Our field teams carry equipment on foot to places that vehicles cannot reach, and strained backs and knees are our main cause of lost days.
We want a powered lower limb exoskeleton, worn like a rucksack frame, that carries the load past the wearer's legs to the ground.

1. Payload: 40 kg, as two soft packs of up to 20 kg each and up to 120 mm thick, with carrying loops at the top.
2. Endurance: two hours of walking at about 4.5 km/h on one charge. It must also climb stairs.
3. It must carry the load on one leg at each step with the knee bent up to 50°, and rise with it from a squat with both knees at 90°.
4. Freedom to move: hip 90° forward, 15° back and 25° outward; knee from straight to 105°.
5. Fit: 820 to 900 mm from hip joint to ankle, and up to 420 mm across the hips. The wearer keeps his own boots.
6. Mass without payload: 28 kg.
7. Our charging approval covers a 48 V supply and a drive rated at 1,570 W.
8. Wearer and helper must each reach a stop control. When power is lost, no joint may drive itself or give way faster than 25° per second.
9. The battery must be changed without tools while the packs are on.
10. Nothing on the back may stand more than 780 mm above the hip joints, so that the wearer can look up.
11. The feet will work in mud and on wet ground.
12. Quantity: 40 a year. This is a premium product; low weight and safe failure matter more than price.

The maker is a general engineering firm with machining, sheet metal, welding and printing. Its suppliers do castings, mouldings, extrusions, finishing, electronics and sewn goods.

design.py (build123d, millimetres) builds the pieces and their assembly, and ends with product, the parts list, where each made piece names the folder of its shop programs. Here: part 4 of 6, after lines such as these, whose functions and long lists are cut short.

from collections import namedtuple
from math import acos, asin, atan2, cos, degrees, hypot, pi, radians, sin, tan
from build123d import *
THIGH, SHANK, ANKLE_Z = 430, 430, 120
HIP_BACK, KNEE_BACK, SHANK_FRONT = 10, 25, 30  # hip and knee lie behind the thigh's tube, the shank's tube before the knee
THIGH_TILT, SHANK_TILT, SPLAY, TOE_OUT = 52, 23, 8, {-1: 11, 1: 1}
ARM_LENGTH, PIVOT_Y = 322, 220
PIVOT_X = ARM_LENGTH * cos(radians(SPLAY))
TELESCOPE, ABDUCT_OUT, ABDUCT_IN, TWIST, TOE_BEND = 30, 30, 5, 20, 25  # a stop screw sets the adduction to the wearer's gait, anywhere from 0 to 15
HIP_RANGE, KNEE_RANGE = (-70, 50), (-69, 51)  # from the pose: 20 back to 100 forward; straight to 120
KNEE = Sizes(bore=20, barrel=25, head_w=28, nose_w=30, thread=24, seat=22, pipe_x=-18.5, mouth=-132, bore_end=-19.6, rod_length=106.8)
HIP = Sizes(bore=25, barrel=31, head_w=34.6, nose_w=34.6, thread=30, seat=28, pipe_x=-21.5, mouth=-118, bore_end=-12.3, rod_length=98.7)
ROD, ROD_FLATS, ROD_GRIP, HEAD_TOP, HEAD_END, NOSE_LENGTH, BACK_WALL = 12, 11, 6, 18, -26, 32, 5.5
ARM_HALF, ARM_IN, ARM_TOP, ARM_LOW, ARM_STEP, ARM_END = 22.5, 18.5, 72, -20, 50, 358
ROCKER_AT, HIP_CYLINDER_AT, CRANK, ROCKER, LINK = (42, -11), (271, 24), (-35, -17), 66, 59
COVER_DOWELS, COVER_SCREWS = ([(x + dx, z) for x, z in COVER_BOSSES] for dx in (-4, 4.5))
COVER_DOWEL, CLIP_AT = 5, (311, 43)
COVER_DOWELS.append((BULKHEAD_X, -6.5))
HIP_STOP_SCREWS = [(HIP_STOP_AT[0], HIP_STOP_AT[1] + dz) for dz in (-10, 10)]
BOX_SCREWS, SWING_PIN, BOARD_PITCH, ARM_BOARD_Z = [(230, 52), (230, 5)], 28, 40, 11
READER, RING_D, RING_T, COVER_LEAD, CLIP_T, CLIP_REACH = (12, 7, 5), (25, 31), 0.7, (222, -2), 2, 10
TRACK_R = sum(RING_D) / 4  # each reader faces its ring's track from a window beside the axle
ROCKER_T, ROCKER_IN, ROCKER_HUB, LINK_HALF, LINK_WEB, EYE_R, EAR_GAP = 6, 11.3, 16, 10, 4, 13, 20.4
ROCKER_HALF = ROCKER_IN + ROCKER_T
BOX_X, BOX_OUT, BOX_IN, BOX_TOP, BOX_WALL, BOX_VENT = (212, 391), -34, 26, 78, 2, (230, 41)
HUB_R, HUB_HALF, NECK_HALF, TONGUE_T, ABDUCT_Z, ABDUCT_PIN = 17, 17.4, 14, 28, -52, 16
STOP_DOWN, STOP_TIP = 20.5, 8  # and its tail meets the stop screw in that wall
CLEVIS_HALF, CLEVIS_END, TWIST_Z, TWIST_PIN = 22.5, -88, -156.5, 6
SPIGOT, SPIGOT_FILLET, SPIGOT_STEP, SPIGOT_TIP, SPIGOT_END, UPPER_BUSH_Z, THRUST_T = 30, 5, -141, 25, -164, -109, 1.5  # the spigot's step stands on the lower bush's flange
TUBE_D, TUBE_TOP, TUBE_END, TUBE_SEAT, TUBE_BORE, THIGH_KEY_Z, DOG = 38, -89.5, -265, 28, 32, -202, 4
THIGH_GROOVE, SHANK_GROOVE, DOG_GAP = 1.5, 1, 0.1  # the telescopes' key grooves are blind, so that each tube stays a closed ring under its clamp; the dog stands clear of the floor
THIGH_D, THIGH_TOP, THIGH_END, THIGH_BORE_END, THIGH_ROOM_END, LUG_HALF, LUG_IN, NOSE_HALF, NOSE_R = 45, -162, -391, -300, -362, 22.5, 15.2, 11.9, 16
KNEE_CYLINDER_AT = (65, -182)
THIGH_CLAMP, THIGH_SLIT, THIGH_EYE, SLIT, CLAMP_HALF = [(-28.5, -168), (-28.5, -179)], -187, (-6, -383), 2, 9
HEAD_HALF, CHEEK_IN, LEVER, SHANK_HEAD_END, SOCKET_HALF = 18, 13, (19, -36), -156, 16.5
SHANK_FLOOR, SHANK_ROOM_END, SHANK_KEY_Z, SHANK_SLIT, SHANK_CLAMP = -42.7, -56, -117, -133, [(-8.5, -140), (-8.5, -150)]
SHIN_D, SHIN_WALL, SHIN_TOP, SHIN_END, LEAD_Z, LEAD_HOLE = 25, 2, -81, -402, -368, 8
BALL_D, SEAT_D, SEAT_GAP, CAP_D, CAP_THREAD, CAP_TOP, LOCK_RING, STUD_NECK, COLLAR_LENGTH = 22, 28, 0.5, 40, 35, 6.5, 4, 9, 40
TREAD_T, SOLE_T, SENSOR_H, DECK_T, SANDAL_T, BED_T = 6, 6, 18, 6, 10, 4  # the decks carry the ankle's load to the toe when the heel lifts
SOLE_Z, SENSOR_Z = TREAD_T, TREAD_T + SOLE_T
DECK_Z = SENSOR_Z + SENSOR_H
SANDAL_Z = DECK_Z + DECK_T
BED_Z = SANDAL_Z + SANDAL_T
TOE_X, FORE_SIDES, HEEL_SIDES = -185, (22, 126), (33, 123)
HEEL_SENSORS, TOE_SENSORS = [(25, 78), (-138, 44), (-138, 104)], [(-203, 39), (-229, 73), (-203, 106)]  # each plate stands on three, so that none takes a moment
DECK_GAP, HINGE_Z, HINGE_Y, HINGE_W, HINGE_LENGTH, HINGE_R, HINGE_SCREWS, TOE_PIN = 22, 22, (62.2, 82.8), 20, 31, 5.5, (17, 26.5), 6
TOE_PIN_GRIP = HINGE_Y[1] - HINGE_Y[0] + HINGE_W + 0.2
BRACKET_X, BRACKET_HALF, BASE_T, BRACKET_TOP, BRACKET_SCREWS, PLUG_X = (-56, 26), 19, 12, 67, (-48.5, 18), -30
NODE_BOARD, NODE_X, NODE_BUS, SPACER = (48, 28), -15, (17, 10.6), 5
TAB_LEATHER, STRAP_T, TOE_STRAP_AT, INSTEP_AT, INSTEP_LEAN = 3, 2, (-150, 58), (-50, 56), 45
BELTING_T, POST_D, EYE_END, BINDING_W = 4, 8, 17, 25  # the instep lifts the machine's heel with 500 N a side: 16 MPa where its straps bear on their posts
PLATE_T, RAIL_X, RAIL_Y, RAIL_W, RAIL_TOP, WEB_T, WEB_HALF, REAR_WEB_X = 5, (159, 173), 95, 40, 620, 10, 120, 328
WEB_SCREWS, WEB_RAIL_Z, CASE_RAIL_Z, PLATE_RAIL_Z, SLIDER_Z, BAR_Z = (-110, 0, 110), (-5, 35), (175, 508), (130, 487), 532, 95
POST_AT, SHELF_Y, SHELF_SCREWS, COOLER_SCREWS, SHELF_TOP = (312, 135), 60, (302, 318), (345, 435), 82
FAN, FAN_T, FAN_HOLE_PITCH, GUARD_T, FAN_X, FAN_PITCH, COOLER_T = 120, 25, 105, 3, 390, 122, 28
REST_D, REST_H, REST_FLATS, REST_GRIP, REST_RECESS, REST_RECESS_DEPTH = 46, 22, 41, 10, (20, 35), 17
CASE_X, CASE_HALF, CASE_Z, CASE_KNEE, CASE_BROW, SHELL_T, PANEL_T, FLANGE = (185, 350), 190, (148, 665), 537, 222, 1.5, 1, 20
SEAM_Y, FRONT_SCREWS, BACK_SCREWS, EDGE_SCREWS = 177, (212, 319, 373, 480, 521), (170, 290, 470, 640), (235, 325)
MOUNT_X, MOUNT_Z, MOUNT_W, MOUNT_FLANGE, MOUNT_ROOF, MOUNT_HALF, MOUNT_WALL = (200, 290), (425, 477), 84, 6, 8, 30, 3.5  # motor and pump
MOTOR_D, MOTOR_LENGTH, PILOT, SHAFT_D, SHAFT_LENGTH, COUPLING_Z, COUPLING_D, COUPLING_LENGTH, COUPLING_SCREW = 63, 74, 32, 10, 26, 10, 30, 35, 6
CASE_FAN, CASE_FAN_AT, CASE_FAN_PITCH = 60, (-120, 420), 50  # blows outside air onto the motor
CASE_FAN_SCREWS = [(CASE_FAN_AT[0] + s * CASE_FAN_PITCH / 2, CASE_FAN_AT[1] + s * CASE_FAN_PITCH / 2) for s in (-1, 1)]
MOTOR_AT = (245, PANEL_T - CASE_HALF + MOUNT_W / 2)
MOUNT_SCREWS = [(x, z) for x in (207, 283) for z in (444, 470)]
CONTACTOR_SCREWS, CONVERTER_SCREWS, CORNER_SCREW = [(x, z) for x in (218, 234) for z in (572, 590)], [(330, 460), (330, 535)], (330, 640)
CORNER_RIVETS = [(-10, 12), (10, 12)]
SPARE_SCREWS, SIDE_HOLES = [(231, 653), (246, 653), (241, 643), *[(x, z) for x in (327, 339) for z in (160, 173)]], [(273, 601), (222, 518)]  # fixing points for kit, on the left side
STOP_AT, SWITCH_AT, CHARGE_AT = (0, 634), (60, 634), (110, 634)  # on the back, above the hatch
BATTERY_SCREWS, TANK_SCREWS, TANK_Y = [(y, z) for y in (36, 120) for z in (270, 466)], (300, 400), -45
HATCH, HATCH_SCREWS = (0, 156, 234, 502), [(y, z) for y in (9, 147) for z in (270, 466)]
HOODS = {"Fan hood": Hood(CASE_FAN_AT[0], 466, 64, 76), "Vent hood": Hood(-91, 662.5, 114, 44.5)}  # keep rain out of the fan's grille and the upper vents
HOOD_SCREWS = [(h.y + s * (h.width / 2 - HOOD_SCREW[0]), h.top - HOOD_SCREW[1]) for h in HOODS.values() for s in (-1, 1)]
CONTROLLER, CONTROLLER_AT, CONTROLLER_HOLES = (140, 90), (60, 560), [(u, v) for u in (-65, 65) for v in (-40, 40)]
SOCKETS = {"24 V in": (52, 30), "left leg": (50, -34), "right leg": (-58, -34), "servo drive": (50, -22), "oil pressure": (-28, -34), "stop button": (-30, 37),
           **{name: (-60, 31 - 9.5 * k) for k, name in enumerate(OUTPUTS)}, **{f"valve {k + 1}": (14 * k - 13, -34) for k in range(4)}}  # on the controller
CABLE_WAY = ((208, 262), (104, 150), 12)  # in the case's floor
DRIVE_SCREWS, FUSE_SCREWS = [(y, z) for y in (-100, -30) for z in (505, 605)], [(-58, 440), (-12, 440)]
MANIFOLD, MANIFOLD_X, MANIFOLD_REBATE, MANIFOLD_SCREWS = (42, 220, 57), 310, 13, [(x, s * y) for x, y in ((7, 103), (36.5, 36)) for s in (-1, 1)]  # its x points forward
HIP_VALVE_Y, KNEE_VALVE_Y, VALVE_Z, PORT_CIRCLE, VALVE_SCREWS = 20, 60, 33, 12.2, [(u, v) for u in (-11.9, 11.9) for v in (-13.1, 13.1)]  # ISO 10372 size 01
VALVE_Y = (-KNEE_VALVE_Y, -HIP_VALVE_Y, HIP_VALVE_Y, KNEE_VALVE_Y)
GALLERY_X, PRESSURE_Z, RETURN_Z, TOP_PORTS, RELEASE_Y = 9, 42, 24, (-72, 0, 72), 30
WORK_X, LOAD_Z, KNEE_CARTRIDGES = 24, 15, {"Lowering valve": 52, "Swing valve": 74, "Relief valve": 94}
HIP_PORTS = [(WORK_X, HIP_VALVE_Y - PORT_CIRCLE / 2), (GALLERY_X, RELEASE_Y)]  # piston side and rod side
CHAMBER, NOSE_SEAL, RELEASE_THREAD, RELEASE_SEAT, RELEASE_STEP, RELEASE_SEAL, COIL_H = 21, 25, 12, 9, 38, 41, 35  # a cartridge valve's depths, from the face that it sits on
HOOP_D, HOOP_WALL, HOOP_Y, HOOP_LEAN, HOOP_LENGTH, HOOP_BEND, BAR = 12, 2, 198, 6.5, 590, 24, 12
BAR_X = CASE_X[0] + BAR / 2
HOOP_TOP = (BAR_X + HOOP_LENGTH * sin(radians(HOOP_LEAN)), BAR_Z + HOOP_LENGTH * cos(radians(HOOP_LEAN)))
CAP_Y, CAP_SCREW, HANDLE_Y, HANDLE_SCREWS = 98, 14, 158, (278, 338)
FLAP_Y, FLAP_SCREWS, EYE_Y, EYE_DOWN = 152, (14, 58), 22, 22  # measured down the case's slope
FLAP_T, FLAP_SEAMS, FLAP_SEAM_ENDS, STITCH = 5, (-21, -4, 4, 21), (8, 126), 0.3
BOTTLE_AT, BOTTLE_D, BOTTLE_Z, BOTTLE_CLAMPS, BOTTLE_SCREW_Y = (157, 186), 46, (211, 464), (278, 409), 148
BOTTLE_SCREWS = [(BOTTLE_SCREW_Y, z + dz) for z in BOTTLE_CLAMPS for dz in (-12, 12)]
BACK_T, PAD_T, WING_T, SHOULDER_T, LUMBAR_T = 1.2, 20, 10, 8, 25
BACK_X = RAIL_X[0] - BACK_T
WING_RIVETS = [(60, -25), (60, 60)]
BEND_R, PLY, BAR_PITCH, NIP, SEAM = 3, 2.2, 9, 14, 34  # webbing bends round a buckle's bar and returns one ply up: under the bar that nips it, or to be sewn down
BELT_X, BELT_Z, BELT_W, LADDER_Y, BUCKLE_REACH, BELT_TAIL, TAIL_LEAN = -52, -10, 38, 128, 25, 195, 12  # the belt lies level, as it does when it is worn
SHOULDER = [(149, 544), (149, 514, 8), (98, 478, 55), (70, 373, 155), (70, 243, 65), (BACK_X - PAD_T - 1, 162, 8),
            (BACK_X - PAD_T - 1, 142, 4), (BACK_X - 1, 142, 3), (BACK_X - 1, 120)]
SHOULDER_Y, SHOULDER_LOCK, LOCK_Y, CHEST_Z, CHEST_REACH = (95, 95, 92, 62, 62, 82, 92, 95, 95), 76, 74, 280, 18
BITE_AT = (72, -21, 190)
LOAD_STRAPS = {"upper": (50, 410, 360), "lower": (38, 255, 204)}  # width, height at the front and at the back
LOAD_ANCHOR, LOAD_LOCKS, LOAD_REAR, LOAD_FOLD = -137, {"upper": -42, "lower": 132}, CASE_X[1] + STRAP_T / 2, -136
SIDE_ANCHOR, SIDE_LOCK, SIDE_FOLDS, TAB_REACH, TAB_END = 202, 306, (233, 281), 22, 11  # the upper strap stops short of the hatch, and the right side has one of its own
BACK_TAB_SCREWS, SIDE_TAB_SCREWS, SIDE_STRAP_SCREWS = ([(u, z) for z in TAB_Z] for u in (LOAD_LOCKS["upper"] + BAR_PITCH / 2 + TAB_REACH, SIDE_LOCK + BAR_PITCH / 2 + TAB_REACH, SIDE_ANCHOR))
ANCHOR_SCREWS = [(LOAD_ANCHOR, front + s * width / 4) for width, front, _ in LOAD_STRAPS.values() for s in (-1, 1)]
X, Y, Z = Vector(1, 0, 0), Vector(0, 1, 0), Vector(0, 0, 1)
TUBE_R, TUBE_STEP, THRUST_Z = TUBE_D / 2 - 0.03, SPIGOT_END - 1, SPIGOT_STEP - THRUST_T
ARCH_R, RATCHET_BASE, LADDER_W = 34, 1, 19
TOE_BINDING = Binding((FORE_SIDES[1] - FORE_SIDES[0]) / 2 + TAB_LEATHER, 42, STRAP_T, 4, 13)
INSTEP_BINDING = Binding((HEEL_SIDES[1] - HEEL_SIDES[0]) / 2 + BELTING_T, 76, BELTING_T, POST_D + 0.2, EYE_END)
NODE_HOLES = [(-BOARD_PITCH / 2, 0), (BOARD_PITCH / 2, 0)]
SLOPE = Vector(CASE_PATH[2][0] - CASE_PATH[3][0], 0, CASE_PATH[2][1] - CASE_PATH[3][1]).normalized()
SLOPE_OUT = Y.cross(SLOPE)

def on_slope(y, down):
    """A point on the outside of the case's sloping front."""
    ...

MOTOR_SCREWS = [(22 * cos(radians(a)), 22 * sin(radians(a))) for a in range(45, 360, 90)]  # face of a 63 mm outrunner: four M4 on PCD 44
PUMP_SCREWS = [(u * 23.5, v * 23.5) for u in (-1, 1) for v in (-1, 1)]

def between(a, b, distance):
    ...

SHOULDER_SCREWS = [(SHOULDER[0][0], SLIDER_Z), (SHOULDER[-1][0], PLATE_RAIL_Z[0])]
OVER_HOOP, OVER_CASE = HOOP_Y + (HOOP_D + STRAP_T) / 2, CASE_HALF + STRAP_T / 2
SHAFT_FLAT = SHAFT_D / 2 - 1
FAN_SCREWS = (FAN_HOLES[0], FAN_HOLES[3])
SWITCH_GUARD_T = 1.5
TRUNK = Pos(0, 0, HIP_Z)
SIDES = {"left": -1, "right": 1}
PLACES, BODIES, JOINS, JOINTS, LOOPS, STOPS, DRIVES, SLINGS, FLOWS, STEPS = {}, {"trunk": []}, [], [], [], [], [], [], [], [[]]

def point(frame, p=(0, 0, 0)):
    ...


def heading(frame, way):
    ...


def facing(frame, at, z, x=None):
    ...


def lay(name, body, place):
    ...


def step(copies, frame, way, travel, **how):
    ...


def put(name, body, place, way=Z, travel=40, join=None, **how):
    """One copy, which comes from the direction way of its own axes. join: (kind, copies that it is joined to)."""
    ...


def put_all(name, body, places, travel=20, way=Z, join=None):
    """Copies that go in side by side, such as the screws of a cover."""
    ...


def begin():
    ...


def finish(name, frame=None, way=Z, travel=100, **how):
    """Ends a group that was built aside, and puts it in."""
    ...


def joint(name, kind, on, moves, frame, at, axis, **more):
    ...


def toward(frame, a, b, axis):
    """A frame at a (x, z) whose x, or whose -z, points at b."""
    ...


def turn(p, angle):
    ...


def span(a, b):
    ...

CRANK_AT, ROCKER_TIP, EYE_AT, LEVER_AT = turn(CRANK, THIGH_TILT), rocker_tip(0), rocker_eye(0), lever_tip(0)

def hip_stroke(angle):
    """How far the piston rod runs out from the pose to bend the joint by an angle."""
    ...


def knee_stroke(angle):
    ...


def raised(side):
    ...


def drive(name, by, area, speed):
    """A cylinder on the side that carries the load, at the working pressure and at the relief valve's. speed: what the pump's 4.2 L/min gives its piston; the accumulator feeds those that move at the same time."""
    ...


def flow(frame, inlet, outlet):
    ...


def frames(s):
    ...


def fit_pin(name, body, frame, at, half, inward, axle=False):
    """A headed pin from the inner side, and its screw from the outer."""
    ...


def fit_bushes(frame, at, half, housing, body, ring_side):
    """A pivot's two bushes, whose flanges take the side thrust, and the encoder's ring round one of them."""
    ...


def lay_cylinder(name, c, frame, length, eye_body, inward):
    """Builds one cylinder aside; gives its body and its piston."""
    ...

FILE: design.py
def lay_foot(side, s, frame):
    foot, toe = side + " foot", side + " toe"
    level = lambda z, t: frame * (Pos(0, 0, z) if s < 0 else Pos(0, 0, z + t) * Rot(180, 0, 0))
    at = lambda x, y, z: frame * Pos(x, -s * y, z)
    up = Z * -s
    sole = put("Sole plate", foot, level(SOLE_Z, SOLE_T))
    put("Heel tread", foot, level(0, TREAD_T), -up, 10, join=("glue", sole))
    put_all("Foot sensor", foot, [at(*p, SENSOR_Z) for p in HEEL_SENSORS], 10)
    begin()
    decks, leaves, axis = [], [], frame * Pos(TOE_X, 0, HINGE_Z)
    for name, body, way in (("Heel deck", foot, 1), ("Toe deck", toe, -1)):
        begin()
        decks.append(put(name, body, level(DECK_Z, DECK_T)))
        leaves.append(put_all("Toe hinge", body, [axis * Pos(0, -s * y, 0) * Rot(0, 0, 90 - 90 * way) for y in HINGE_Y], 10, -Z)[0])
        put_all("Button screw M4x14", body, [at(TOE_X + way * x, y, SANDAL_Z) for x in HINGE_SCREWS for y in HINGE_Y], 15)
        finish(f"{side} {name.lower()}", frame, -X, 20)
    heel_deck, toe_deck = decks
    pin = facing(axis, (0, min(-s * y for y in HINGE_Y) - HINGE_W / 2, 0), Y, Z)
    put("Toe pin", foot, pin, -Z, 48)
    put("E-clip", foot, pin * Pos(0, 0, TOE_PIN_GRIP + 0.05), X, 16)
    toe_stirrup = put("Toe stirrup", foot, at(0, sum(FORE_SIDES) / 2, 0), join=("glue", heel_deck), in_place="threaded")
    finish(side + " deck", frame, Z, 20)
    put_all("Button screw M5x12", foot, [at(*p, SANDAL_Z) for p in HEEL_SENSORS])
    begin()
    toe_plate = put("Toe plate", toe, level(SOLE_Z, SOLE_T))
    put("Toe tread", toe, level(0, TREAD_T), -up, 10, join=("glue", toe_plate))
    put_all("Foot sensor", toe, [at(*p, SENSOR_Z) for p in TOE_SENSORS], 10)
    finish(side + " toe plate", frame, -Z, 30)
    put_all("Button screw M5x12", toe, [at(*p, SANDAL_Z) for p in TOE_SENSORS])
    posts = [at(NODE_X + u, v, SENSOR_Z) for u, v in NODE_HOLES]
    put_all("Board spacer", foot, posts, 10)
    put("Sensor board", foot, at(NODE_X, 0, SENSOR_Z + SPACER), travel=10)
    put_all("Button screw M3x12", foot, [p * Pos(0, 0, SPACER + 1.6) for p in posts])
    for z in (SENSOR_Z, SENSOR_Z + BASE_T / 2):
        put("Bracket base", foot, level(z, BASE_T / 2), up, 30)  # bedded on liquid gasket, as is the bracket on it
    put("Lead seal", foot, at(NODE_X, BRACKET_HALF - 1.5, SENSOR_Z), travel=15)
    sandal = put("Sandal sole", foot, level(SANDAL_Z, SANDAL_T), up, 20, join=("glue", heel_deck))
    tip = put("Sandal toe", toe, level(SANDAL_Z, SANDAL_T), up, 20, join=("glue", toe_deck))
    bed = put("Footbed", foot, level(BED_Z, BED_T), up, 20, join=("glue", sandal, tip))
    SLINGS.append([bed, foot, toe])
    JOINS.append([toe_stirrup, sandal, "glue"])
    heel_stirrup = put("Heel stirrup", foot, at(0, sum(HEEL_SIDES) / 2, 0), join=("glue", heel_deck, sandal), in_place="threaded")
    put("Heel strap", foot, frame * Pos(0, 0, 93) * Rot(0 if s < 0 else 180, 0, 0), X, 170, join=("sew", heel_stirrup))
    for name, sides, (x, z), lean, b in (("Toe", FORE_SIDES, TOE_STRAP_AT, 0, TOE_BINDING), ("Instep", HEEL_SIDES, INSTEP_AT, INSTEP_LEAN, INSTEP_BINDING)):
        bow = facing(frame * Pos(x, -s * sum(sides) / 2, z) * Rot(0, -lean, 0), (0, 0, 0), X * -s, Y * -s)
        strap = put(name + " strap", foot, bow, in_place="tied")
        on_arch = Pos(b.half + b.t / 2 - ARCH_R, b.rise - ARCH_R) * (Rot(0, 0, 20) if b is TOE_BINDING else Pos(0, -14)) * Pos(ARCH_R + b.t / 2, 0)
        put("Binding keeper", foot, bow * on_arch, join=("sew", strap), in_place="threaded")
        put("Ratchet buckle", foot, facing(bow, (0, b.rise + b.t / 2, 0), Y, X), travel=10, join=("sew", strap))
        put(name + " ladder", foot, bow, in_place="threaded")
        for way in (-X, X):
            eye = facing(bow, way * (b.half + b.t), way)
            if b is TOE_BINDING:
                put("Rivet 4x5", foot, eye, travel=9)
            else:
                put("Binding post", foot, facing(eye, Z * (-2 * BELTING_T), -Z), travel=10)
                put("Binding washer", foot, eye, travel=4)
                put("Button screw M6x8", foot, eye * Pos(0, 0, 1.6), travel=10)
    put("Ankle bracket", foot, frame, travel=30)
    put_all("Cap screw M5x60", foot, [at(x, 0, BRACKET_TOP) for x in BRACKET_SCREWS], 65)
    put("Foot socket", foot, at(PLUG_X, 0, BRACKET_TOP), travel=15)
    # At toe-off 1400 N cross the pin; at the stop that is 5 kN and 90 MPa of shear. The toe falls back flat by its weight.
    # On the very tip that load puts 2.3 kN on the front sensor and pulls the other two with 0.4 each; turning on the toe with 20 N m shears each with 0.25 kN
    joint(side + " toe", "hinge", foot, toe, axis, (0, 0, 0), Y, range=[0, TOE_BEND])
    STOPS.extend({"joint": side + " toe", "at": v, "between": leaves} for v in (0, TOE_BEND))


def lay_shank(side, s, f):
    shank, shin, foot = side + " shank", side + " shin", side + " foot"
    ankle = f["shin"] * Pos(0, 0, -SHANK)
    head = put("Shank head", shank, f["shank"])
    put("Encoder reader", shank, facing(f["shank"], (-TRACK_R, CHEEK_IN, 0), Y, Z), travel=10, join=("glue", head))
    if s < 0:
        put("Cable collar", shank, f["shin"] * Pos(0, 0, SHANK_HEAD_END) * Rot(0, 0, -90), -Z, 10, join=("glue", head))
    begin()
    tube = put("Shank tube", shin, f["shin"])
    put("Tube end bush", shin, f["shin"] * Pos(0, 0, SHIN_TOP), travel=12, join=("press", tube))
    finish(side + " shank tube", f["shin"], -Z, 120)
    put("Tube grommet", shin, f["shin"] * Pos(0, 0, LEAD_Z), -X, 8, join=("glue", tube))
    key = put("Dog screw", shank, facing(f["shin"], (SHIN_D / 2 - SHANK_GROOVE + DOG_GAP, 0, SHANK_KEY_Z), X), travel=12)
    put_all("Cap screw M4x18", shank, [facing(f["shank"], (x, -CLAMP_HALF, z), -Y) for x, z in SHANK_CLAMP], 25)
    if s > 0:
        put("Cable collar", shin, f["shin"] * Pos(0, 0, SHIN_END + COLLAR_LENGTH), -Z, 45, join=("glue", tube))
    put("Ankle socket", shin, ankle, -Z, 32, join=("glue", tube))
    put("Ball cup", shin, ankle, -Z, 20)
    put("Lock ring", shin, ankle * Pos(0, 0, CAP_TOP), -Z, 16)
    begin()
    ball = put("Ball stud", foot, f["foot"] * Pos(0, 0, ANKLE_Z))
    begin()
    put("Socket cap", shin, ankle)
    seat = put("Ball ring", shin, ankle, travel=16)
    finish(side + " socket cap", f["foot"], -Z, 80, turn={"at": point(ankle), "axis": heading(ankle, Y), "angle": SHANK_TILT})
    finish(side + " ball", ankle, -Z, 25)
    joint(side + " shank length", "slide", shank, shin, f["shin"], (0, 0, SHANK_KEY_Z), -Z, range=[-TELESCOPE, TELESCOPE], holds_by=[head, tube], after=raised(side))
    STOPS.extend({"joint": side + " shank length", "at": v, "between": [tube, key]} for v in (-TELESCOPE, TELESCOPE))
    joint(side + " ankle", "ball", shin, foot, f["foot"], (0, 0, ANKLE_Z), Y, range={"tilt": [-15, 15], "lean": [-15, 15], "turn": [-49, 11]}, holds_by=[seat, ball], after=raised(side))
    return head


def lay_thigh(side, s, f):
    tube_body, thigh, shank, knee, inward, frame = side + " thigh tube", side + " thigh", side + " shank", side + " knee", Y * -s, f["thigh"]
    link = put("Thigh", thigh, frame)
    fit_bushes(frame, (KNEE_BACK, -THIGH), NOSE_HALF, link, thigh, Y)
    begin()
    head = lay_shank(side, s, f)
    finish(side + " shank", f["shank"], (-0.4, 0, -1), 70)
    fit_pin("Knee axle", shank, f["shank"], (0, 0), HEAD_HALF, inward, axle=True)
    begin()
    tube = put("Thigh tube", tube_body, frame)
    put("Flanged bush 25x10", tube_body, frame * Pos(0, 0, THRUST_Z), travel=70, join=("press", tube))
    put("Plain bush 30x15", tube_body, frame * Pos(0, 0, UPPER_BUSH_Z), travel=25, join=("press", tube))
    finish(side + " thigh tube", frame, Z, 110)
    key = put("Dog screw", thigh, facing(frame, (TUBE_D / 2 - THIGH_GROOVE + DOG_GAP, 0, THIGH_KEY_Z), X), travel=12)
    put_all("Cap screw M4x18", thigh, [facing(frame, (x, -CLAMP_HALF, z), -Y) for x, z in THIGH_CLAMP], 25)
    begin()
    cylinder = lay_cylinder(knee, KNEE, f["knee_barrel"], span(KNEE_CYLINDER_AT, LEVER_AT), shank, inward)
    finish(knee + " cylinder", frame, X, 70)
    fit_pin("Long pin", thigh, frame, KNEE_CYLINDER_AT, LUG_HALF, inward)
    fit_pin("Short pin", shank, f["shank"], LEVER, HEAD_HALF, inward)
    joint(side + " thigh length", "slide", tube_body, thigh, frame, (0, 0, THIGH_KEY_Z), -Z, range=[-TELESCOPE, TELESCOPE], holds_by=[link, tube], after=raised(side))
    STOPS.extend({"joint": side + " thigh length", "at": v, "between": [tube, key]} for v in (-TELESCOPE, TELESCOPE))
    joint(knee, "hinge", thigh, shank, f["shank"], (0, 0, 0), -Y)  # turns from straight to 120 degrees; that range stands on its rod
    joint(knee + " barrel", "hinge", thigh, knee + " barrel", f["knee_barrel"], (0, 0, 0), Y)
    joint(knee + " rod", "slide", knee + " barrel", knee + " rod", f["knee_barrel"], (0, 0, KNEE.mouth), -Z, range=sorted(map(knee_stroke, KNEE_RANGE)))
    STOPS.append({"joint": knee + " rod", "at": knee_stroke(KNEE_RANGE[1]), "between": [head, link]})
    LOOPS.append({"between": [knee + " rod", shank], "at": point(f["shank"], (LEVER[0], 0, LEVER[1])), "axis": heading(frame, Y)})  # the rod end is a ball
    # The rod pushes the knee straight, on a lever of 25 mm when straight, 41 at 60 degrees, 33 at 90 and 22 at 110: 140, 230, 188 and 122 N m rated.
    # 650 N on one leg asks 140 N m at 60 degrees and 198 at 90, which the peak's 219 gives. Both legs lift the load from a squat of 110 degrees, or 115 at the peak; from deeper, the wearer helps
    drive(knee + " rod", cylinder, pi / 4 * KNEE.bore**2, 220)
    return tube


def lay_hip(side, s, f):
    arm, knuckle, clevis, rocker, link, hip = (f"{side} {n}" for n in ("arm", "knuckle", "clevis", "rocker", "link", "hip"))
    frame, inward, hand = f["arm"], Y * -s, side.capitalize()
    spot = lambda p, y: Vector(p[0], inward.Y * y, p[1])
    shell = put(hand + " hip arm", arm, frame)
    put("Dowel 6x16", arm, frame * Pos(ARM_LENGTH + SWING_PIN, 0, ARM_STEP - 10), travel=15, join=("press", shell))
    put_all("Dowel 5x12", arm, [facing(frame, spot(p, ARM_HALF - 12), inward) for p in COVER_DOWELS], 10, join=("press", shell))
    if s > 0:
        put("Hip stop button", arm, frame * Pos(0, ARM_HALF, 0), Y, 10)
        put_all("Button screw M4x10", arm, [facing(frame, spot(p, -ARM_IN), inward) for p in HIP_STOP_SCREWS], 45)
    begin()
    hub = put(hand + " hip knuckle", knuckle, f["knuckle"])
    fit_bushes(f["knuckle"], (0, 0), HUB_HALF, hub, knuckle, inward)
    for way in (X, -X):
        put("Flanged bush 16x12", knuckle, facing(f["thigh"], Vector(0, 0, ABDUCT_Z) + way * (TONGUE_T / 2), way), travel=15, join=("press", hub))
    begin()
    bar_frame = toward(frame, CRANK_AT, ROCKER_TIP, "x")
    bar = put("Hip link", link, bar_frame)
    put_all("Wrapped bush 14x20", link, [facing(bar_frame, X * x - Y * LINK_HALF, Y) for x in (0, LINK)], 22, join=("press", bar))
    finish(side + " link", f["knuckle"], (-1, 0, 0.3), 40)
    put("Link pin", knuckle, facing(frame, spot(CRANK_AT, -ROCKER_HALF), inward), travel=38, join=("press", hub))
    begin()
    cylinder = lay_cylinder(hip, HIP, f["hip_barrel"], span(HIP_CYLINDER_AT, EYE_AT), rocker, inward)
    finish(hip + " cylinder", frame, X, 40)
    pins = [put(name, rocker, facing(frame, spot(p, -ROCKER_HALF), inward), travel=38) for name, p in (("Link pin", ROCKER_TIP), ("Eye pin", EYE_AT))]
    pivot = facing(frame, spot(ROCKER_AT, 0), Y)
    boss = put("Rocker hub", rocker, pivot)
    for y, way in ((ROCKER_HALF, -Z), (-ROCKER_IN, Z)):
        put("Rocker plate", rocker, toward(frame, ROCKER_AT, ROCKER_TIP, "x") * Pos(0, y, 0) * Rot(90, 0, 0), way, 12, join=("press", boss, *pins))
    for way in (Z, -Z):
        put("Flanged bush 10x12", rocker, facing(pivot, way * ROCKER_HALF, way), travel=14, join=("press", boss))
    finish(side + " hip drive", frame, inward, 60)
    cover = put(hand + " arm cover", arm, frame, inward, 20)
    fit_pin("Hip axle", arm, frame, (0, 0), ARM_HALF, inward, axle=True)
    for at in (ROCKER_AT, HIP_CYLINDER_AT):
        fit_pin("Long pin", arm, frame, at, ARM_HALF, inward)
    put("Cover grommet", arm, facing(frame, spot(COVER_LEAD, ARM_HALF), inward), travel=8, join=("glue", cover))
    put_all("Button screw M4x10", arm, [facing(frame, spot(p, ARM_HALF), inward) for p in COVER_SCREWS])
    clip = facing(frame, spot(CLIP_AT, ARM_HALF), inward, X * -s)
    put("Cable clip", arm, clip, travel=5)  # keeps the leg's loom from pulling on its plug
    put("Button screw M4x12", arm, clip * Pos(0, 0, CLIP_T), travel=15)
    put("Encoder reader", arm, facing(frame, spot((TRACK_R, 0), ARM_IN), inward, Z), travel=10, join=("glue", cover))
    stack = facing(frame, (ARM_END, 0, ARM_BOARD_Z), X, Z)
    put_all("Board spacer", arm, [stack * Pos(u, v) for u, v in NODE_HOLES], 10)
    put("Sensor board", arm, stack * Pos(0, 0, SPACER), travel=10)
    put_all("Button screw M3x12", arm, [stack * Pos(u, v, SPACER + 1.6) for u, v in NODE_HOLES])
    fork = put("Hip clevis", clevis, f["thigh"] * Rot(0, 0, 90 + 90 * s), -Z, 45)
    fit_pin("Abduction pin", clevis, f["thigh"] * Pos(0, 0, ABDUCT_Z) * Rot(0, 0, -90), (0, 0), CLEVIS_HALF, Y, axle=True)
    stop = put("Stop screw", clevis, facing(f["thigh"], (0, s * STOP_TIP, ABDUCT_Z - STOP_DOWN), Y * s), travel=18)
    joint(hip, "hinge", arm, knuckle, frame, (0, 0, 0), Y)  # turns from 20 degrees back to 100 forward; that range stands on its rod
    joint(rocker, "hinge", arm, rocker, frame, spot(ROCKER_AT, 0), Y)
    joint(link, "hinge", rocker, link, frame, spot(ROCKER_TIP, 0), Y)
    joint(hip + " barrel", "hinge", arm, hip + " barrel", f["hip_barrel"], (0, 0, 0), Y)
    joint(hip + " rod", "slide", hip + " barrel", hip + " rod", f["hip_barrel"], (0, 0, HIP.mouth), -Z, range=sorted(map(hip_stroke, HIP_RANGE)))
    LOOPS.append({"between": [link, knuckle], "at": point(frame, spot(CRANK_AT, 0)), "axis": heading(frame, Y)})
    LOOPS.append({"between": [hip + " rod", rocker], "at": point(frame, spot(EYE_AT, 0)), "axis": heading(frame, Y)})  # the rod end is a ball
    # On one leg the load rolls the hip inward with 170 N m: the tail lands on the stop screw with 8.3 kN, and the leg carries that moment to the ground.
    joint(side + " abduction", "hinge", knuckle, clevis, f["thigh"], (0, 0, ABDUCT_Z), X * s, range=[-ABDUCT_IN, ABDUCT_OUT], holds_by="hand", after=raised(side))
    STOPS.extend({"joint": side + " abduction", "at": v, "between": [part, hub]} for v, part in ((-ABDUCT_IN, stop), (ABDUCT_OUT, fork)))
    # The rod pulls the thigh forward and so holds the trunk up; rocker and link make a lever of 18 mm at the back, 21 upright and 34 as drawn: 122, 146 and 229 N m rated.
    # Load and trunk tip back with 150 N m when upright, and 116 at a walker's lean of 10 degrees: one hip holds that. Pushing, only the rod's own section works: 44 to 76 N m
    drive(hip + " rod", cylinder, pi / 4 * (HIP.bore**2 - ROD**2), 140)
    return shell, fork


def lay_waist():
    """The two plates close over the webs and the hip arms' rear ends."""
    upper_z, arms = ARM_STEP + PLATE_T, {}
    put("Waist plate", "trunk", TRUNK * Pos(0, 0, ARM_LOW - PLATE_T))
    put_all("Waist web", "trunk", [TRUNK * Pos(x, 0, 0) for x in (RAIL_X[1], REAR_WEB_X)])
    web_holes = [(x + WEB_T / 2, y) for x in (RAIL_X[1], REAR_WEB_X) for y in WEB_SCREWS]
    put_all("Cap screw M5x16", "trunk", [facing(TRUNK, (*p, ARM_LOW - PLATE_T), -Z) for p in web_holes])
    for side, s in SIDES.items():
        begin()
        arms[side] = lay_hip(side, s, frames(s))
        finish(side + " hip", TRUNK, Z, 40)
    begin()
    upper = put("Waist plate", "trunk", TRUNK * Pos(0, 0, ARM_STEP))
    put_all("Shelf arm", "trunk", [TRUNK * Pos(0, s * SHELF_Y, 0) for s in (-1, 1)])
    put_all("Case post", "trunk", [TRUNK * Pos(POST_AT[0], s * POST_AT[1], upper_z) for s in (-1, 1)])
    put_all("Cap screw M5x16", "trunk", [facing(TRUNK, (x, s * y, ARM_STEP), -Z) for s in (-1, 1) for x, y in [POST_AT, *[(x, SHELF_Y) for x in SHELF_SCREWS]]])
    finish("upper waist plate", TRUNK, Z, 40)
    put_all("Cap screw M5x16", "trunk", [TRUNK * Pos(*p, upper_z) for p in web_holes])
    for k, (side, s) in enumerate(SIDES.items()):
        put("Pivot bolt", "trunk", TRUNK * Pos(PIVOT_X, s * PIVOT_Y, upper_z), travel=105)
        put("Rest foot", "trunk", TRUNK * Pos(PIVOT_X, s * PIVOT_Y, ARM_LOW - PLATE_T - REST_H), -Z, 25)
        joint(side + " hip width", "hinge", "trunk", side + " arm", TRUNK, (PIVOT_X, s * PIVOT_Y, 0), Z * -s, range=[-SPLAY, SPLAY], holds_by=[upper, arms[side][0]])
        STOPS.extend({"joint": side + " hip width", "at": v, "between": [f"Dowel 6x16-{k + 1}", upper]} for v in (-SPLAY, SPLAY))
    put("Oil cooler", "trunk", TRUNK * Pos(0, 0, SHELF_TOP), travel=20)
    put_all("Button screw M5x12", "trunk", [facing(TRUNK, (x, s * SHELF_Y, SHELF_TOP - 6), -Z) for x in COOLER_SCREWS for s in (-1, 1)], 35)
    fans = [TRUNK * Pos(FAN_X, k * FAN_PITCH, SHELF_TOP + COOLER_T) for k in (-1, 0, 1)]
    put_all("Fan", "trunk", fans)
    put_all("Fan guard", "trunk", [p * Pos(0, 0, FAN_T) for p in fans])
    put_all("Button screw M4x35", "trunk", [p * Pos(u, v, FAN_T + GUARD_T) for p in fans for u, v in FAN_SCREWS], 40)
    return arms


def fit_valve(name, seat, seals=(("O-ring 5x1", NOSE_SEAL),)):
    """A cartridge valve, with the O-rings on its stem."""
    begin()
    valve = put(name, "trunk", seat)
    for seal, below in seals:
        put(seal, "trunk", seat * Pos(0, 0, -below), -Z, 24)
    finish(valve.lower().replace("-", " "), seat, Z, seals[-1][1] + 6)


def lay_manifold(frame):
    w, length, h = MANIFOLD
    put("Manifold", "trunk", frame)
    seats = [facing(frame, (w, y, VALVE_Z), X, Y) for y in VALVE_Y]
    flow(frame, (GALLERY_X, -length / 2 - 20, PRESSURE_Z), (w - 1, VALVE_Y[-1], VALVE_Z + PORT_CIRCLE / 2))
    put_all("Servo valve", "trunk", seats)
    put_all("Cap screw M4x22", "trunk", [p * Pos(u, v, 16) for p in seats for u, v in VALVE_SCREWS], 40)
    fit_valve("Relief valve", frame * Pos(GALLERY_X, TOP_PORTS[0], h))
    for s in (-1, 1):
        fit_valve("Hip release valve", frame * Pos(GALLERY_X, s * RELEASE_Y, h), (("O-ring 7x1", NOSE_SEAL), ("O-ring 5x1", RELEASE_SEAL)))
    for name, y in zip(("Filter", "Pressure sensor"), TOP_PORTS[1:]):
        put(name, "trunk", frame * Pos(GALLERY_X, y, h))
    for name, s, z in (("Hose fitting", -1, PRESSURE_Z), ("Port plug", 1, PRESSURE_Z), ("Hose fitting", 1, RETURN_Z), ("Hose fitting", -1, RETURN_Z)):
        put(name, "trunk", facing(frame, (GALLERY_X, s * length / 2, z), Y * s), travel=12)
    for s in (-1, 1):
        put_all("Hose elbow", "trunk", [facing(frame, (WORK_X, s * length / 2, z), Y * s, Z * s) for z in (LOAD_Z, VALVE_Z)], 12)

def lay_case():
    outside = lambda p, way: facing(TRUNK, p, way)
    front, floor, lid = CASE_X[0], CASE_Z[0], CASE_Z[1]
    shell = put("Case front", "trunk", TRUNK)
    pressed = ("press", shell)
    put_all("Clinch nut M6", "trunk", [outside((front + SHELL_T, s * RAIL_Y, CASE_RAIL_Z[0]), X) for s in (-1, 1)], 8, join=pressed)
    put_all("Clinch nut M6", "trunk", [outside(on_slope(s * EYE_Y, EYE_DOWN) - SLOPE_OUT * SHELL_T, -SLOPE_OUT) for s in (-1, 1)], 8, join=pressed)
    put_all("Clinch nut M4", "trunk", [outside((front + SHELL_T, y, z), X) for y, z in BOTTLE_SCREWS + ANCHOR_SCREWS], 8, join=pressed)
    put_all("Clinch nut M4", "trunk", [outside((front, y, z), -X) for y, z in BATTERY_SCREWS], 8, join=pressed)
    put_all("Clinch nut M4", "trunk", [outside((x, s * (HANDLE_Y - 4), lid - SHELL_T), -Z) for s in (-1, 1) for x in HANDLE_SCREWS], 8, join=pressed)
    put_all("Lid flap", "trunk", [facing(TRUNK, on_slope(s * FLAP_Y, 0), SLOPE_OUT, Y * SLOPE_OUT.cross(Y).dot(SLOPE)) for s in (-1, 1)], 10)
    put_all("Rivet 4x6.5", "trunk", [outside(on_slope(s * FLAP_Y + y, down + 8) + SLOPE_OUT * FLAP_T, SLOPE_OUT) for s in (-1, 1) for y in (-12, 12) for down in FLAP_SCREWS], 14)
    put_all("Floor grommet", "trunk", [TRUNK * Pos(0, s * sum(CABLE_WAY[1]) / 2, floor) for s in (-1, 1)], 10)
    dock = put("Battery dock", "trunk", TRUNK * Pos(front + SHELL_T, 0, 0), X, 170)
    put_all("Button screw M4x8", "trunk", [outside((front + SHELL_T + 3, y, z), X) for y, z in BATTERY_SCREWS])
    put("Reservoir", "trunk", TRUNK * Pos(front + SHELL_T, TANK_Y, 0), X, 170)
    put_all("Button screw M5x10", "trunk", [outside((front, TANK_Y, z), -X) for z in TANK_SCREWS])
    begin()
    block = TRUNK * Pos(MANIFOLD_X, 0, floor + SHELL_T) * Rot(0, 0, 180)
    lay_manifold(block)
    finish("manifold", path=[[0, 0, 25], [140, 0, 0]])
    put_all("Button screw M5x10", "trunk", [outside((MANIFOLD_X - x, y, floor), -Z) for x, y in MANIFOLD_SCREWS])
    put_all("Hose fitting", "trunk", [facing(block, (x, s * y, 0), -Z) for s in (-1, 1) for x, y in HIP_PORTS], 12)
    for s in (-1, 1):
        for name, y in KNEE_CARTRIDGES.items():
            fit_valve(name, facing(block, (WORK_X, s * y, 0), -Z))
    for side, s in SIDES.items():
        begin()
        panel = put(side.capitalize() + " case side", "trunk", TRUNK)
        y, skin, inner = s * SEAM_Y, SHELL_T + PANEL_T, s * (CASE_HALF - PANEL_T)
        for places in ([outside((front + skin, y, z), X) for z in FRONT_SCREWS], [outside((CASE_X[1] - 2 * PANEL_T, y, z), -X) for z in BACK_SCREWS],
                       [outside((x, y, floor + skin), Z) for x in EDGE_SCREWS], [outside((x, y, lid - skin), -Z) for x in EDGE_SCREWS], [outside((CORNER_SCREW[0], inner, CORNER_SCREW[1]), Y * -s)]):
            put_all("Clinch nut M4", "trunk", places, 6, join=("press", panel))
        corner_place = facing(TRUNK, (CORNER_SCREW[0], s * CASE_HALF, CORNER_SCREW[1]), Y * s, X * -s)
        put("Corner plate", "trunk", corner_place, travel=6)
        put_all("Rivet 3x2.5", "trunk", [corner_place * Pos(*p, 1.5) for p in CORNER_RIVETS], 8)
        put("Button screw M4x8", "trunk", corner_place * Pos(0, 0, 1.5), travel=12)
        wall = lambda points: [outside((x, s * CASE_HALF, z), Y * s) for x, z in points]
        if s < 0:
            begin()
            mount = TRUNK * Pos(*MOTOR_AT, MOUNT_Z[0])
            top = mount * Pos(0, 0, MOUNT_Z[1] - MOUNT_Z[0])
            put("Pump mount", "trunk", mount)
            begin()
            motor = [lay("Servo motor", "trunk", mount), lay("Motor shaft", "pump shaft", mount)]
            step(motor, mount, Z, 0)
            put("Coupling", "pump shaft", mount * Pos(0, 0, COUPLING_Z), travel=26)
            put("Set screw M4x8", "pump shaft", facing(mount, (SHAFT_FLAT + 8, 0, COUPLING_Z + COUPLING_SCREW), X), travel=14)
            finish("motor", mount, -Z, 56)
            put_all("Cap screw M4x12", "trunk", [mount * Pos(x, y, MOUNT_FLANGE) for x, y in MOTOR_SCREWS], 62)
            step([lay("Piston pump", "trunk", top), lay("Pump shaft", "pump shaft", top)], top, Z, 28)
            joint("pump", "hinge", "trunk", "pump shaft", mount, (0, 0, 0), Z)
            # At 18 MPa and 6000 rpm the pump asks 2.39 N m, 1500 W: 37 A and 42 V at the motor, 35 A from the battery. The peak is the drive's 60 A
            DRIVES.append({"joint": "pump", "by": motor, "rated": 2.5, "peak": 3.8, "speed": 36000, "brake": False})
            put_all("Cap screw M5x16", "trunk", [top * Pos(x, y, 8) for x, y in PUMP_SCREWS], 70)
            finish("pump unit", TRUNK, Y, 30)
            put_all("Button screw M5x10", "trunk", wall(MOUNT_SCREWS))
            put_all("Contactor", "trunk", [TRUNK * Pos(0, inner, 0)], 30, Y)
            put_all("Converter", "trunk", [TRUNK * Pos(0, inner, 0)], 30, Y)
            put_all("Clinch nut M4", "trunk", [outside((x, inner, z), Y) for x, z in SPARE_SCREWS], 3, join=("press", panel))
            put_all("Button screw M4x8", "trunk", wall(CONTACTOR_SCREWS + CONVERTER_SCREWS + SPARE_SCREWS))
        else:
            put_all("Clinch nut M4", "trunk", [outside((x, inner, z), -Y) for x, z in SIDE_TAB_SCREWS + SIDE_STRAP_SCREWS], 3, join=("press", panel))
        finish(side + " case side", TRUNK, Y * s, 110)
        put_all("Button screw M4x8", "trunk", [outside((front, y, z), -X) for z in FRONT_SCREWS])
        for z, way in ((floor, -Z), (lid, Z)):
            put_all("Button screw M4x8", "trunk", [outside((x, y, z), way) for x in EDGE_SCREWS])
        put("Handle", "trunk", TRUNK * Pos(sum(HANDLE_SCREWS) / 2, s * (HANDLE_Y - 4), lid), travel=10)
        put_all("Button screw M4x10", "trunk", [TRUNK * Pos(x, s * (HANDLE_Y - 4), lid + 3) for x in HANDLE_SCREWS], 14)
        eye = facing(TRUNK, on_slope(s * EYE_Y, EYE_DOWN), SLOPE_OUT, SLOPE)
        hook = [lay("Eye bolt", "trunk", eye), lay("Snap hook", "trunk", eye * Pos(6.4, 0, 17) * Rot(0, -90, 0))]
        hook += [lay("Snap shackle", "trunk", eye * Pos(30, -10, 19) * Rot(0, -38, 0) * Rot(0, 0, 52))] if s < 0 else []  # snapped into the left hook beforehand
        step(hook, eye, Z, 14)
        JOINS.extend([*pair, "linked"] for pair in zip(hook, hook[1:]))
    return dock


def lay_back():
    outside = lambda p, way: facing(TRUNK, p, way)
    rails = put_all("Back rail", "trunk", [TRUNK * Pos(RAIL_X[0], s * RAIL_Y, 0) for s in (-1, 1)], 20, -X)
    heads = lambda levels: [outside((RAIL_X[0], s * RAIL_Y, z), -X) for s in (-1, 1) for z in levels]
    put_all("Countersunk screw M6x25", "trunk", heads(WEB_RAIL_Z), 30)
    put_all("Rail spacer", "trunk", [outside((RAIL_X[1], s * RAIL_Y, z), X) for s in (-1, 1) for z in (BAR_Z, *CASE_RAIL_Z)], 10)
    put("Cross bar", "trunk", TRUNK * Pos(BAR_X, 0, BAR_Z), X, 20)
    begin()
    dock = lay_case()
    finish("case", path=[[0, 0, 55], [200, 0, 0]])
    put_all("Countersunk screw M6x35", "trunk", heads((BAR_Z, CASE_RAIL_Z[0])), 40)
    put_all("Countersunk screw M6x40", "trunk", heads(CASE_RAIL_Z[1:]), 45)
    for s in (-1, 1):
        seat, way_in = outside((CASE_X[0] + SHELL_T, s * RAIL_Y, CASE_RAIL_Z[1]), X), [[15, 0, 0], [0, -30 * s, 0], [170, 0, 0]]
        put("Case washer", "trunk", seat, path=way_in)  # spreads the load's pull over the sheet
        put("Lock nut M6", "trunk", seat * Pos(0, 0, 1.5), path=way_in)
    put_all("Cap screw M5x12", "trunk", [TRUNK * Pos(POST_AT[0], s * POST_AT[1], CASE_Z[0] + SHELL_T) for s in (-1, 1)])
    hoop_frame, caps = TRUNK * Pos(BAR_X, 0, BAR_Z) * Rot(0, HOOP_LEAN, 0), [TRUNK * Pos(HOOP_TOP[0], s * CAP_Y, CASE_Z[1]) for s in (-1, 1)]
    put_all("Hoop socket", "trunk", [hoop_frame * Pos(0, s * HOOP_Y, 0) for s in (-1, 1)], 30, -Z)
    put_all("Hoop saddle", "trunk", caps, 10)
    hoop = put("Load hoop", "trunk", hoop_frame, travel=620)
    put_all("Top cap", "trunk", caps, 30)
    for s in (-1, 1):
        put("Button screw M5x30", "trunk", outside((BAR_X, s * (HOOP_Y + 9), BAR_Z), Y * s))
    put_all("Tapping screw", "trunk", [outside((HOOP_TOP[0] + x, s * CAP_Y, CASE_Z[1] - SHELL_T), -Z) for s in (-1, 1) for x in (-CAP_SCREW, CAP_SCREW)], 36)
    begin()
    inner = CASE_X[1] - PANEL_T
    panel = put("Case back", "trunk", facing(TRUNK, (inner, 0, 0), X, Y))
    card = facing(TRUNK, (CASE_X[1] - 8, *CONTROLLER_AT), -X, -Y)
    put_all("Standoff M3x8", "trunk", [card * Pos(u, v, -8) for u, v in CONTROLLER_HOLES], 12, -Z, join=("press", panel))
    put_all("Clinch nut M4", "trunk", [outside((inner, y, z), -X) for y, z in HATCH_SCREWS + BACK_TAB_SCREWS + HOOD_SCREWS], 6, join=("press", panel))
    put("Controller board", "trunk", card, travel=10)
    put_all("Button screw M3x6", "trunk", [card * Pos(u, v, 1.6) for u, v in CONTROLLER_HOLES])
    for name in ("Servo drive", "Fuse holder"):
        put(name, "trunk", TRUNK * Pos(inner, 0, 0), -X, 20)
    put_all("Button screw M4x8", "trunk", [outside((CASE_X[1], y, z), X) for y, z in DRIVE_SCREWS + FUSE_SCREWS])
    put("Case fan", "trunk", facing(TRUNK, (inner, *CASE_FAN_AT), -X, Y), travel=20)
    put_all("Button screw M4x35", "trunk", [outside((CASE_X[1], y, z), X) for y, z in CASE_FAN_SCREWS], 40)
    put_all("Lock nut M4", "trunk", [outside((inner - FAN_T, y, z), -X) for y, z in CASE_FAN_SCREWS], 14)
    for name, hood in HOODS.items():
        put(name, "trunk", TRUNK * Pos(CASE_X[1], hood.y, hood.top), X, 30)
    put_all("Button screw M4x8", "trunk", [outside((CASE_X[1] + PANEL_T, y, z), X) for y, z in HOOD_SCREWS])
    for name, at in (("Stop button", STOP_AT), ("Charge socket", CHARGE_AT)):
        put(name, "trunk", outside((CASE_X[1], *at), X), travel=48)
        put(name + " nut", "trunk", outside((inner, *at), -X), travel=48)
    put("Charge cap", "trunk", outside((CASE_X[1], *CHARGE_AT), X), travel=10, join=("press", "Charge socket-1"))
    switch, over_toggle = facing(TRUNK, (inner, *SWITCH_AT), X, Z), [[12, 0, 0], [0, 0, -3], [22, 0, 0]]
    put("Main switch", "trunk", switch, path=[[-13, 0, 0], [0, 0, 3], [-22, 0, 0]])
    put("Switch guard", "trunk", switch * Pos(0, 0, PANEL_T), path=over_toggle)
    put("Main switch nut", "trunk", switch * Pos(0, 0, PANEL_T + SWITCH_GUARD_T), path=over_toggle)
    finish("case back", TRUNK, X, 60)
    put_all("Button screw M4x8", "trunk", [outside((CASE_X[1], s * SEAM_Y, z), X) for s in (-1, 1) for z in BACK_SCREWS])
    put("Battery", "trunk", TRUNK * Pos(CASE_X[0] + SHELL_T, 0, 0), X, 170, join=("snap", dock))
    put("Battery hatch", "trunk", facing(TRUNK, (CASE_X[1], 0, 0), X, Y), travel=10)
    put_all("Thumb screw", "trunk", [outside((CASE_X[1] + PANEL_T, y, z), X) for y, z in HATCH_SCREWS])
    begin()
    bottle_frame = TRUNK * Pos(*BOTTLE_AT, 0)
    bottle = put("Accumulator", "trunk", bottle_frame)
    for z in BOTTLE_CLAMPS:
        put("Bottle clamp", "trunk", bottle_frame * Pos(0, 0, z), travel=220, join=("glue", bottle))
    put("Safety block", "trunk", bottle_frame, -Z, 12)
    finish("accumulator", TRUNK, -X, 60)
    put_all("Button screw M4x12", "trunk", [outside((CASE_X[0] - 5, y, z), -X) for y, z in BOTTLE_SCREWS])
    # The load is two packs, hung from the hoop's corners and strapped to the case's sides, near the hips. Switches, vents and hatch are on the back, where no pack or strap lies over them
    level = LOAD_STRAPS["upper"][2]
    upper, lower = (put(f"Load buckle {width}", "trunk", facing(TRUNK, (LOAD_REAR, LOAD_LOCKS[name], z), X, -Y), travel=10) for name, (width, _, z) in LOAD_STRAPS.items())
    right = put("Load buckle 50", "trunk", facing(TRUNK, (SIDE_LOCK, OVER_CASE, level), Y, -X), travel=10)
    JOINS.append([put("Lower buckle strap", "trunk", TRUNK, join=("sew", lower), in_place="threaded"), hoop, "tie"])
    put("Buckle tab", "trunk", TRUNK * Pos(LOAD_REAR, LOAD_LOCKS["upper"] + BAR_PITCH / 2, level), join=("sew", upper), in_place="threaded")
    put("Buckle tab", "trunk", facing(TRUNK, (SIDE_LOCK + BAR_PITCH / 2, OVER_CASE, level), -Z, Y), join=("sew", right), in_place="threaded")
    straps = [put(name.capitalize() + " load strap", "trunk", TRUNK, in_place="threaded") for name in LOAD_STRAPS]
    put("Side load strap", "trunk", TRUNK, in_place="threaded")
    for anchors in ([outside((CASE_X[0] - STRAP_T, y, z), -X) for y, z in ANCHOR_SCREWS], [outside((CASE_X[1] + STRAP_T + PLY, y, z), X) for y, z in BACK_TAB_SCREWS],
                    [outside((x, CASE_HALF + STRAP_T + ply, z), Y) for ply, screws in ((0, SIDE_STRAP_SCREWS), (PLY, SIDE_TAB_SCREWS)) for x, z in screws]):
        put_all("Strap washer", "trunk", anchors, 5)
        put_all("Button screw M4x10", "trunk", [p * Pos(0, 0, 1) for p in anchors])
    put("Load loop", "trunk", TRUNK * Pos(0, -160, 0) * Rot(90, 0, 0), X, 30, join=("sew", *straps))
    return rails


def on_path(frame, path, k, distance, z, lift):
    """A frame on the outside of a band's kth run: x along it, z out of it."""
    way = (Vector(*path[k + 1][:2]) - Vector(*path[k][:2])).normalized()
    return facing(frame, Vector(*between(path[k], path[k + 1], distance), z) + way.cross(Z) * lift, way.cross(Z), way)


def lay_harness():
    upright = lambda x: facing(TRUNK, (x, 0, 0), -X, -Y)
    begin()
    plate = put("Back plate", "trunk", upright(RAIL_X[0]))
    wings = [put(side.capitalize() + " belt wing", "trunk", TRUNK, -X, 10, join=("glue", plate)) for side in SIDES]
    put_all("Rivet 4x3.2", "trunk", [upright(BACK_X - STRAP_T) * Pos(s * y, z) for s in (-1, 1) for y, z in WING_RIVETS], 8)
    finish("back plate", TRUNK, -X, 20)
    put_all("Button screw M4x10", "trunk", [upright(BACK_X) * Pos(s * RAIL_Y, PLATE_RAIL_Z[1]) for s in (-1, 1)])
    put_all("Strap slider", "trunk", [TRUNK * Pos(RAIL_X[0], s * RAIL_Y, SLIDER_Z) for s in (-1, 1)], 20, -X)
    put("Back pad", "trunk", upright(BACK_X), travel=20, join=("glue", plate))
    linings = [put(side.capitalize() + " wing pad", "trunk", TRUNK, join=("glue", wing), in_place="opened") for side, wing in zip(SIDES, wings)]
    put("Lumbar pad", "trunk", upright(BACK_X - STRAP_T - WING_T), travel=30, join=("glue", *linings))
    put("Belt buckle", "trunk", upright(BELT_X) * Pos(0, BELT_Z), travel=10)
    put("Chest buckle", "trunk", upright(SHOULDER[3][0]) * Pos(0, CHEST_Z), travel=10)
    put("Bite valve", "trunk", facing(TRUNK, BITE_AT, -X, -Y), travel=10)
    tail = put("Chest tail", "trunk", upright(BACK_X) * Pos(119, CHEST_Z) * Rot(0, 0, -77), travel=10)
    for (side, s), wing in zip(SIDES.items(), wings):
        frame, hand, own = TRUNK * Rot(90, 0, 0), side.capitalize(), TRUNK * Rot(-90 * s, 0, 0)
        on_strap = lambda run, distance, y, lift: on_path(frame, SHOULDER, run, distance, -s * y, lift)
        lock = put("Belt adjuster", "trunk", facing(TRUNK, (BELT_X, s * LADDER_Y, BELT_Z), -X, Y * -s), travel=10)
        put("Belt strap", "trunk", TRUNK * Pos(0, 0, BELT_Z) * Rot(90 + 90 * s, 0, 0), join=("sew", wing, lock), in_place="threaded")
        put(hand + " belt front", "trunk", TRUNK, in_place="threaded")
        lock = put("Strap adjuster", "trunk", on_strap(4, SHOULDER_LOCK, LOCK_Y, 0) * Rot(0, 0, 180), travel=10)
        put(hand + " shoulder anchor", "trunk", own, join=("sew", lock), in_place="threaded")
        web = put(hand + " shoulder webbing", "trunk", own, in_place="threaded")
        for (x, height), length in zip(SHOULDER_SCREWS, (20, 12)):
            seat = upright(x - STRAP_T / 2) * Pos(-s * RAIL_Y, height)
            put("Strap washer", "trunk", seat, travel=5)
            put(f"Button screw M4x{length}", "trunk", seat * Pos(0, 0, 1), travel=length + 3)
        cloth = put(hand + " shoulder facing", "trunk", own, join=("sew", web), in_place="tied")
        put(hand + " shoulder pad", "trunk", own, join=("glue", cloth), in_place="opened")
        put("Tail keeper", "trunk", on_strap(2, 28, 88.5, 0) * Rot(0, 0, s * 23), travel=10, join=("sew", cloth))
        trim = put("Pad band", "trunk", on_strap(3, 42, SHOULDER_Y[3], 0) * Rot(90, 90, 0), Y, 10, join=("sew", cloth))
        put("D ring", "trunk", on_strap(3, 52, SHOULDER_Y[3], PLY + 1.5 * STRAP_T), travel=10, join=("sew", trim))
        put("Pad keeper", "trunk", on_strap(4, 37, 68, 0) * Rot(90, 90, 0), Y, 10, join=("sew", cloth))
        chest = put("Chest strap", "trunk", TRUNK * Pos(0, 0, CHEST_Z) * Rot(90 + 90 * s, 0, 0), join=("sew", cloth), in_place="threaded")
        if s < 0:
            JOINS.append([chest, tail, "sew"])
            put("Chest slider", "trunk", upright(SHOULDER[3][0] - PLY - 1.5 * STRAP_T) * Pos(80, CHEST_Z), travel=10, join=("sew", chest))


def lay_out():
    arms = lay_waist()
    lay_back()
    for side, s in SIDES.items():
        f = frames(s)
        begin()
        tube = lay_thigh(side, s, f)
        begin()
        lay_foot(side, s, f["foot"])
        finish(side + " foot", f["foot"], -Z, 20)
        finish(side + " leg", f["thigh"], -Z, 82)
        key = put("Dowel 6x35", side + " thigh tube", facing(f["thigh"], (17.5, 0, TWIST_Z), -X), travel=40, join=("press", tube))
        joint(side + " hip rotation", "hinge", side + " clevis", side + " thigh tube", f["thigh"], (0, 0, TWIST_Z), Z * -s, range=[-TWIST, TWIST], holds_by="hand", after=raised(side))
        STOPS.extend({"joint": side + " hip rotation", "at": v, "between": [key, arms[side][1]]} for v in (-TWIST, TWIST))
        put(side.capitalize() + " hip box", side + " arm", f["arm"], Y * s, 70)
        put_all("Button screw M4x16", side + " arm", [facing(f["arm"], (x, -s * BOX_OUT, z), Y * s) for x, z in BOX_SCREWS])
        put("Arm strap", side + " arm", facing(f["arm"], (168, 0, 0), X * -s, Y * -s), join=("tie", arms[side][0]), in_place="tied")
    lay_harness()


def copies(name, piece):
    return [place * piece for place in PLACES[name]]


def depth(link):
    """How many joints lie between this one and the trunk."""
    return next((1 + depth(j) for j in JOINTS if j["moves"] == link["on"]), 0)


# ---- Hoses and leads
# 48 V, 40 A at most: battery > dock > 50 A fuse > contactor > servo drive > pump motor (three phases, 60 A peak, and a sensor lead); the return runs from the drive to the dock.
#   The charge socket has a 5 A fuse of its own, and a cap. The controller's buzzer warns when the drive reports the battery low.
# 24 V, 3.1 A: dock > 5 A fuse > main switch > converter > controller board, which feeds and switches the rest: four fans 0.6 A together; CAN to the servo drive;
#   and, through both stop buttons and the board's arming transistor in series, the contactor's coil 0.2 A, the dump valve 0.25 A, two lowering, two swing and two hip release valves 0.17 A each,
#   and four servo valves 0.2 A each, commanded by -5 to 5 V on a pair of wires. A dead or cut command is 0 V, the centre; a watchdog resets a processor that hangs, and a reset disarms the board.
# 5 V, 0.8 A, from the controller: the pressure sensor, and over a resettable fuse and each leg's CAN loom the hip board and the foot board.
#   Hip board, five sockets: hip encoder and load cell; through loom and knee junction, the knee's encoder, load cell and stroke sensor. Foot board: the three heel sensors, and the toe's three in a chain.
# Sockets of one kind have one pin-out. Controller, JST: VH 2 supply; XH 2 contactor and solenoid valves, XH 3 stop buttons, XH 4 CAN to legs and drive; PH 2 fans, PH 3 oil pressure, PH 4 servo valves, PH 5 programmer.
#   Hip and foot boards: SH 3 stroke sensor, SH 4 CAN and 5 V, SH 5 sensors, SH 6 programmer.
# Oil, 15 to 18 MPa, relief at 21, and at 23 in the pump should the filter clog: reservoir, at 0.4 MPa > pump > filter > manifold and accumulator; dump valve > manifold's return > cooler > reservoir.
#   A hip's servo valve feeds the piston side; the rod side has the supply's pressure only while its release valve has current.
#   Without current that valve shuts the supply off and the spool floats: nothing drives the hip. It flexes freely, and gives way to the load through an orifice at about 11 degrees a second, or 16 on one leg.
#   A knee's servo valve feeds both sides. Without current the lowering valve shuts: the loaded knee sinks through its orifice at about 16 degrees a second when bent 90 degrees, but 32 at 110, and straightens freely.
#   Each knee's own relief valve keeps that trapped oil to 21 MPa, 6.6 kN, until the knee rests on its stop. Should the hose fail, the burst valve in the cylinder's port lets it down as slowly.
#   In level walking the swing valve joins the two sides of the swinging knee, and the reservoir's charge fills the difference: at 300 degrees a second, 3.5 L/min and 4.5 N m of drag.
#   Walking then takes 1.4 L/min at 15 MPa, about 500 W from the battery in all, and its 1008 Wh last two hours.
#   With every stroke driven, as on stairs, the legs take 3.7 L/min of the pump's 4.2: 1320 W of the motor's 1570.
CABLES = []
HOSE, LOOM, LEAD = "black rubber", "grey rubber", "black rubber"
HIP_LOOP = {-1: [(120, 80), (40, 90), (-24, 88), (-76, 64), (-90, 24), (-68, -14), (-46, -48)], 1: [(130, 72), (74, 90), (26, 80), (-12, 46), (-30, -6), (-42, -50)]}
LOOM_LOOP = {-1: [(110, 80), (14, 80), (-36, 55), (-50, 20), (-28, -18), (-18, -60)], 1: [(110, 84), (60, 100), (14, 70), (-10, 10), (-16, -56)]}
LOOM_DROP = {-1: [(96, 0, -150), (104, -8, -196), (114, -10, -256), (110, -14, -322), (88, -26, -392)], 1: [(92, 4, -150), (96, -4, -196), (91, -8, -270), (82, -14, -345), (66, -26, -402)]}
LOOM_COIL_R, LOOM_COIL_PITCH, LOOM_COIL_TURNS, LOOM_COIL_TOP = 6.5, 66, 3, SHIN_TOP - 20  # slack in the shank's tube, which the telescope draws out
LOOM_COIL = [(*turn((0, LOOM_COIL_R), a), LOOM_COIL_TOP - LOOM_COIL_PITCH * a / 360) for a in range(0, 360 * LOOM_COIL_TURNS + 1, 60)]
LOOM_TAIL = {-1: [(-3, 0, LEAD_Z + 6), (-SHIN_D / 2, 0, LEAD_Z)], 1: [(-SHIN_D / 2, 0, LEAD_Z), (-21, 0, LEAD_Z - 14), (-21, 0, LEAD_Z - 24)]}
ANKLE_LOOP = {-1: [(-45, 9, 164), (-57, 6, 158), (-65, -4, 149), (-64, -13, 140), (-58, -18, 133), (-49, -18, 126), (-38, -11, 118), (-33, -7, 110)],  # slack for the toes to point down
              1: [(-30, -6, 138), (-31, -13, 131), (-39, -19, 123), (-52, -19, 121), (-60, -11, 120), (-60, -1, 119), (-52, 7, 117), (-39, 7, 113), (-32, 3, 104)]}
KNEE_CELL_LOOP = [(20, 0, -5), (28, -1, -14), (38, -2, -18), (48, -2, -13), (51, -2, -2), (45, -2, 16)]  # slack for the rod's stroke, about the load cell
HIP_CELL_LOOP = [(134, 7, 9), (150, -4, -2), (172, -13, -5), (200, -13, -5), (216, -6, -4), (222, 5, -2)]  # the same, under the hip's cylinder


def cable(d, finish, *runs):
    """runs: (body, frame, points in that frame). The cable passes each point toward the next."""
    bodies = [body for body, _, points in runs for _ in points]
    points = [Vector(point(frame, p)) for _, frame, points in runs for p in points]
    legs = [(b - a).normalized() for a, b in zip(points, points[1:])]
    ways = [(a + b).normalized() for a, b in zip(legs[:1] + legs, legs + legs[-1:])]
    CABLES.append({"d": d, "finish": finish, "through": [[body, list(p), list(way)] for body, p, way in zip(bodies, points, ways)]})


def plug_at(name):
    """Where a lead plugs into the controller."""
    return CASE_X[1] - 14, CONTROLLER_AT[0] - SOCKETS[name][0], CONTROLLER_AT[1] + SOCKETS[name][1]


def behind_back(at, depth, rise=0):
    """Where a lead leaves a part that reaches so deep in from the case's back."""
    return [(CASE_X[1] - x, at[0], at[1] + rise) for x in (depth, depth + 9)]
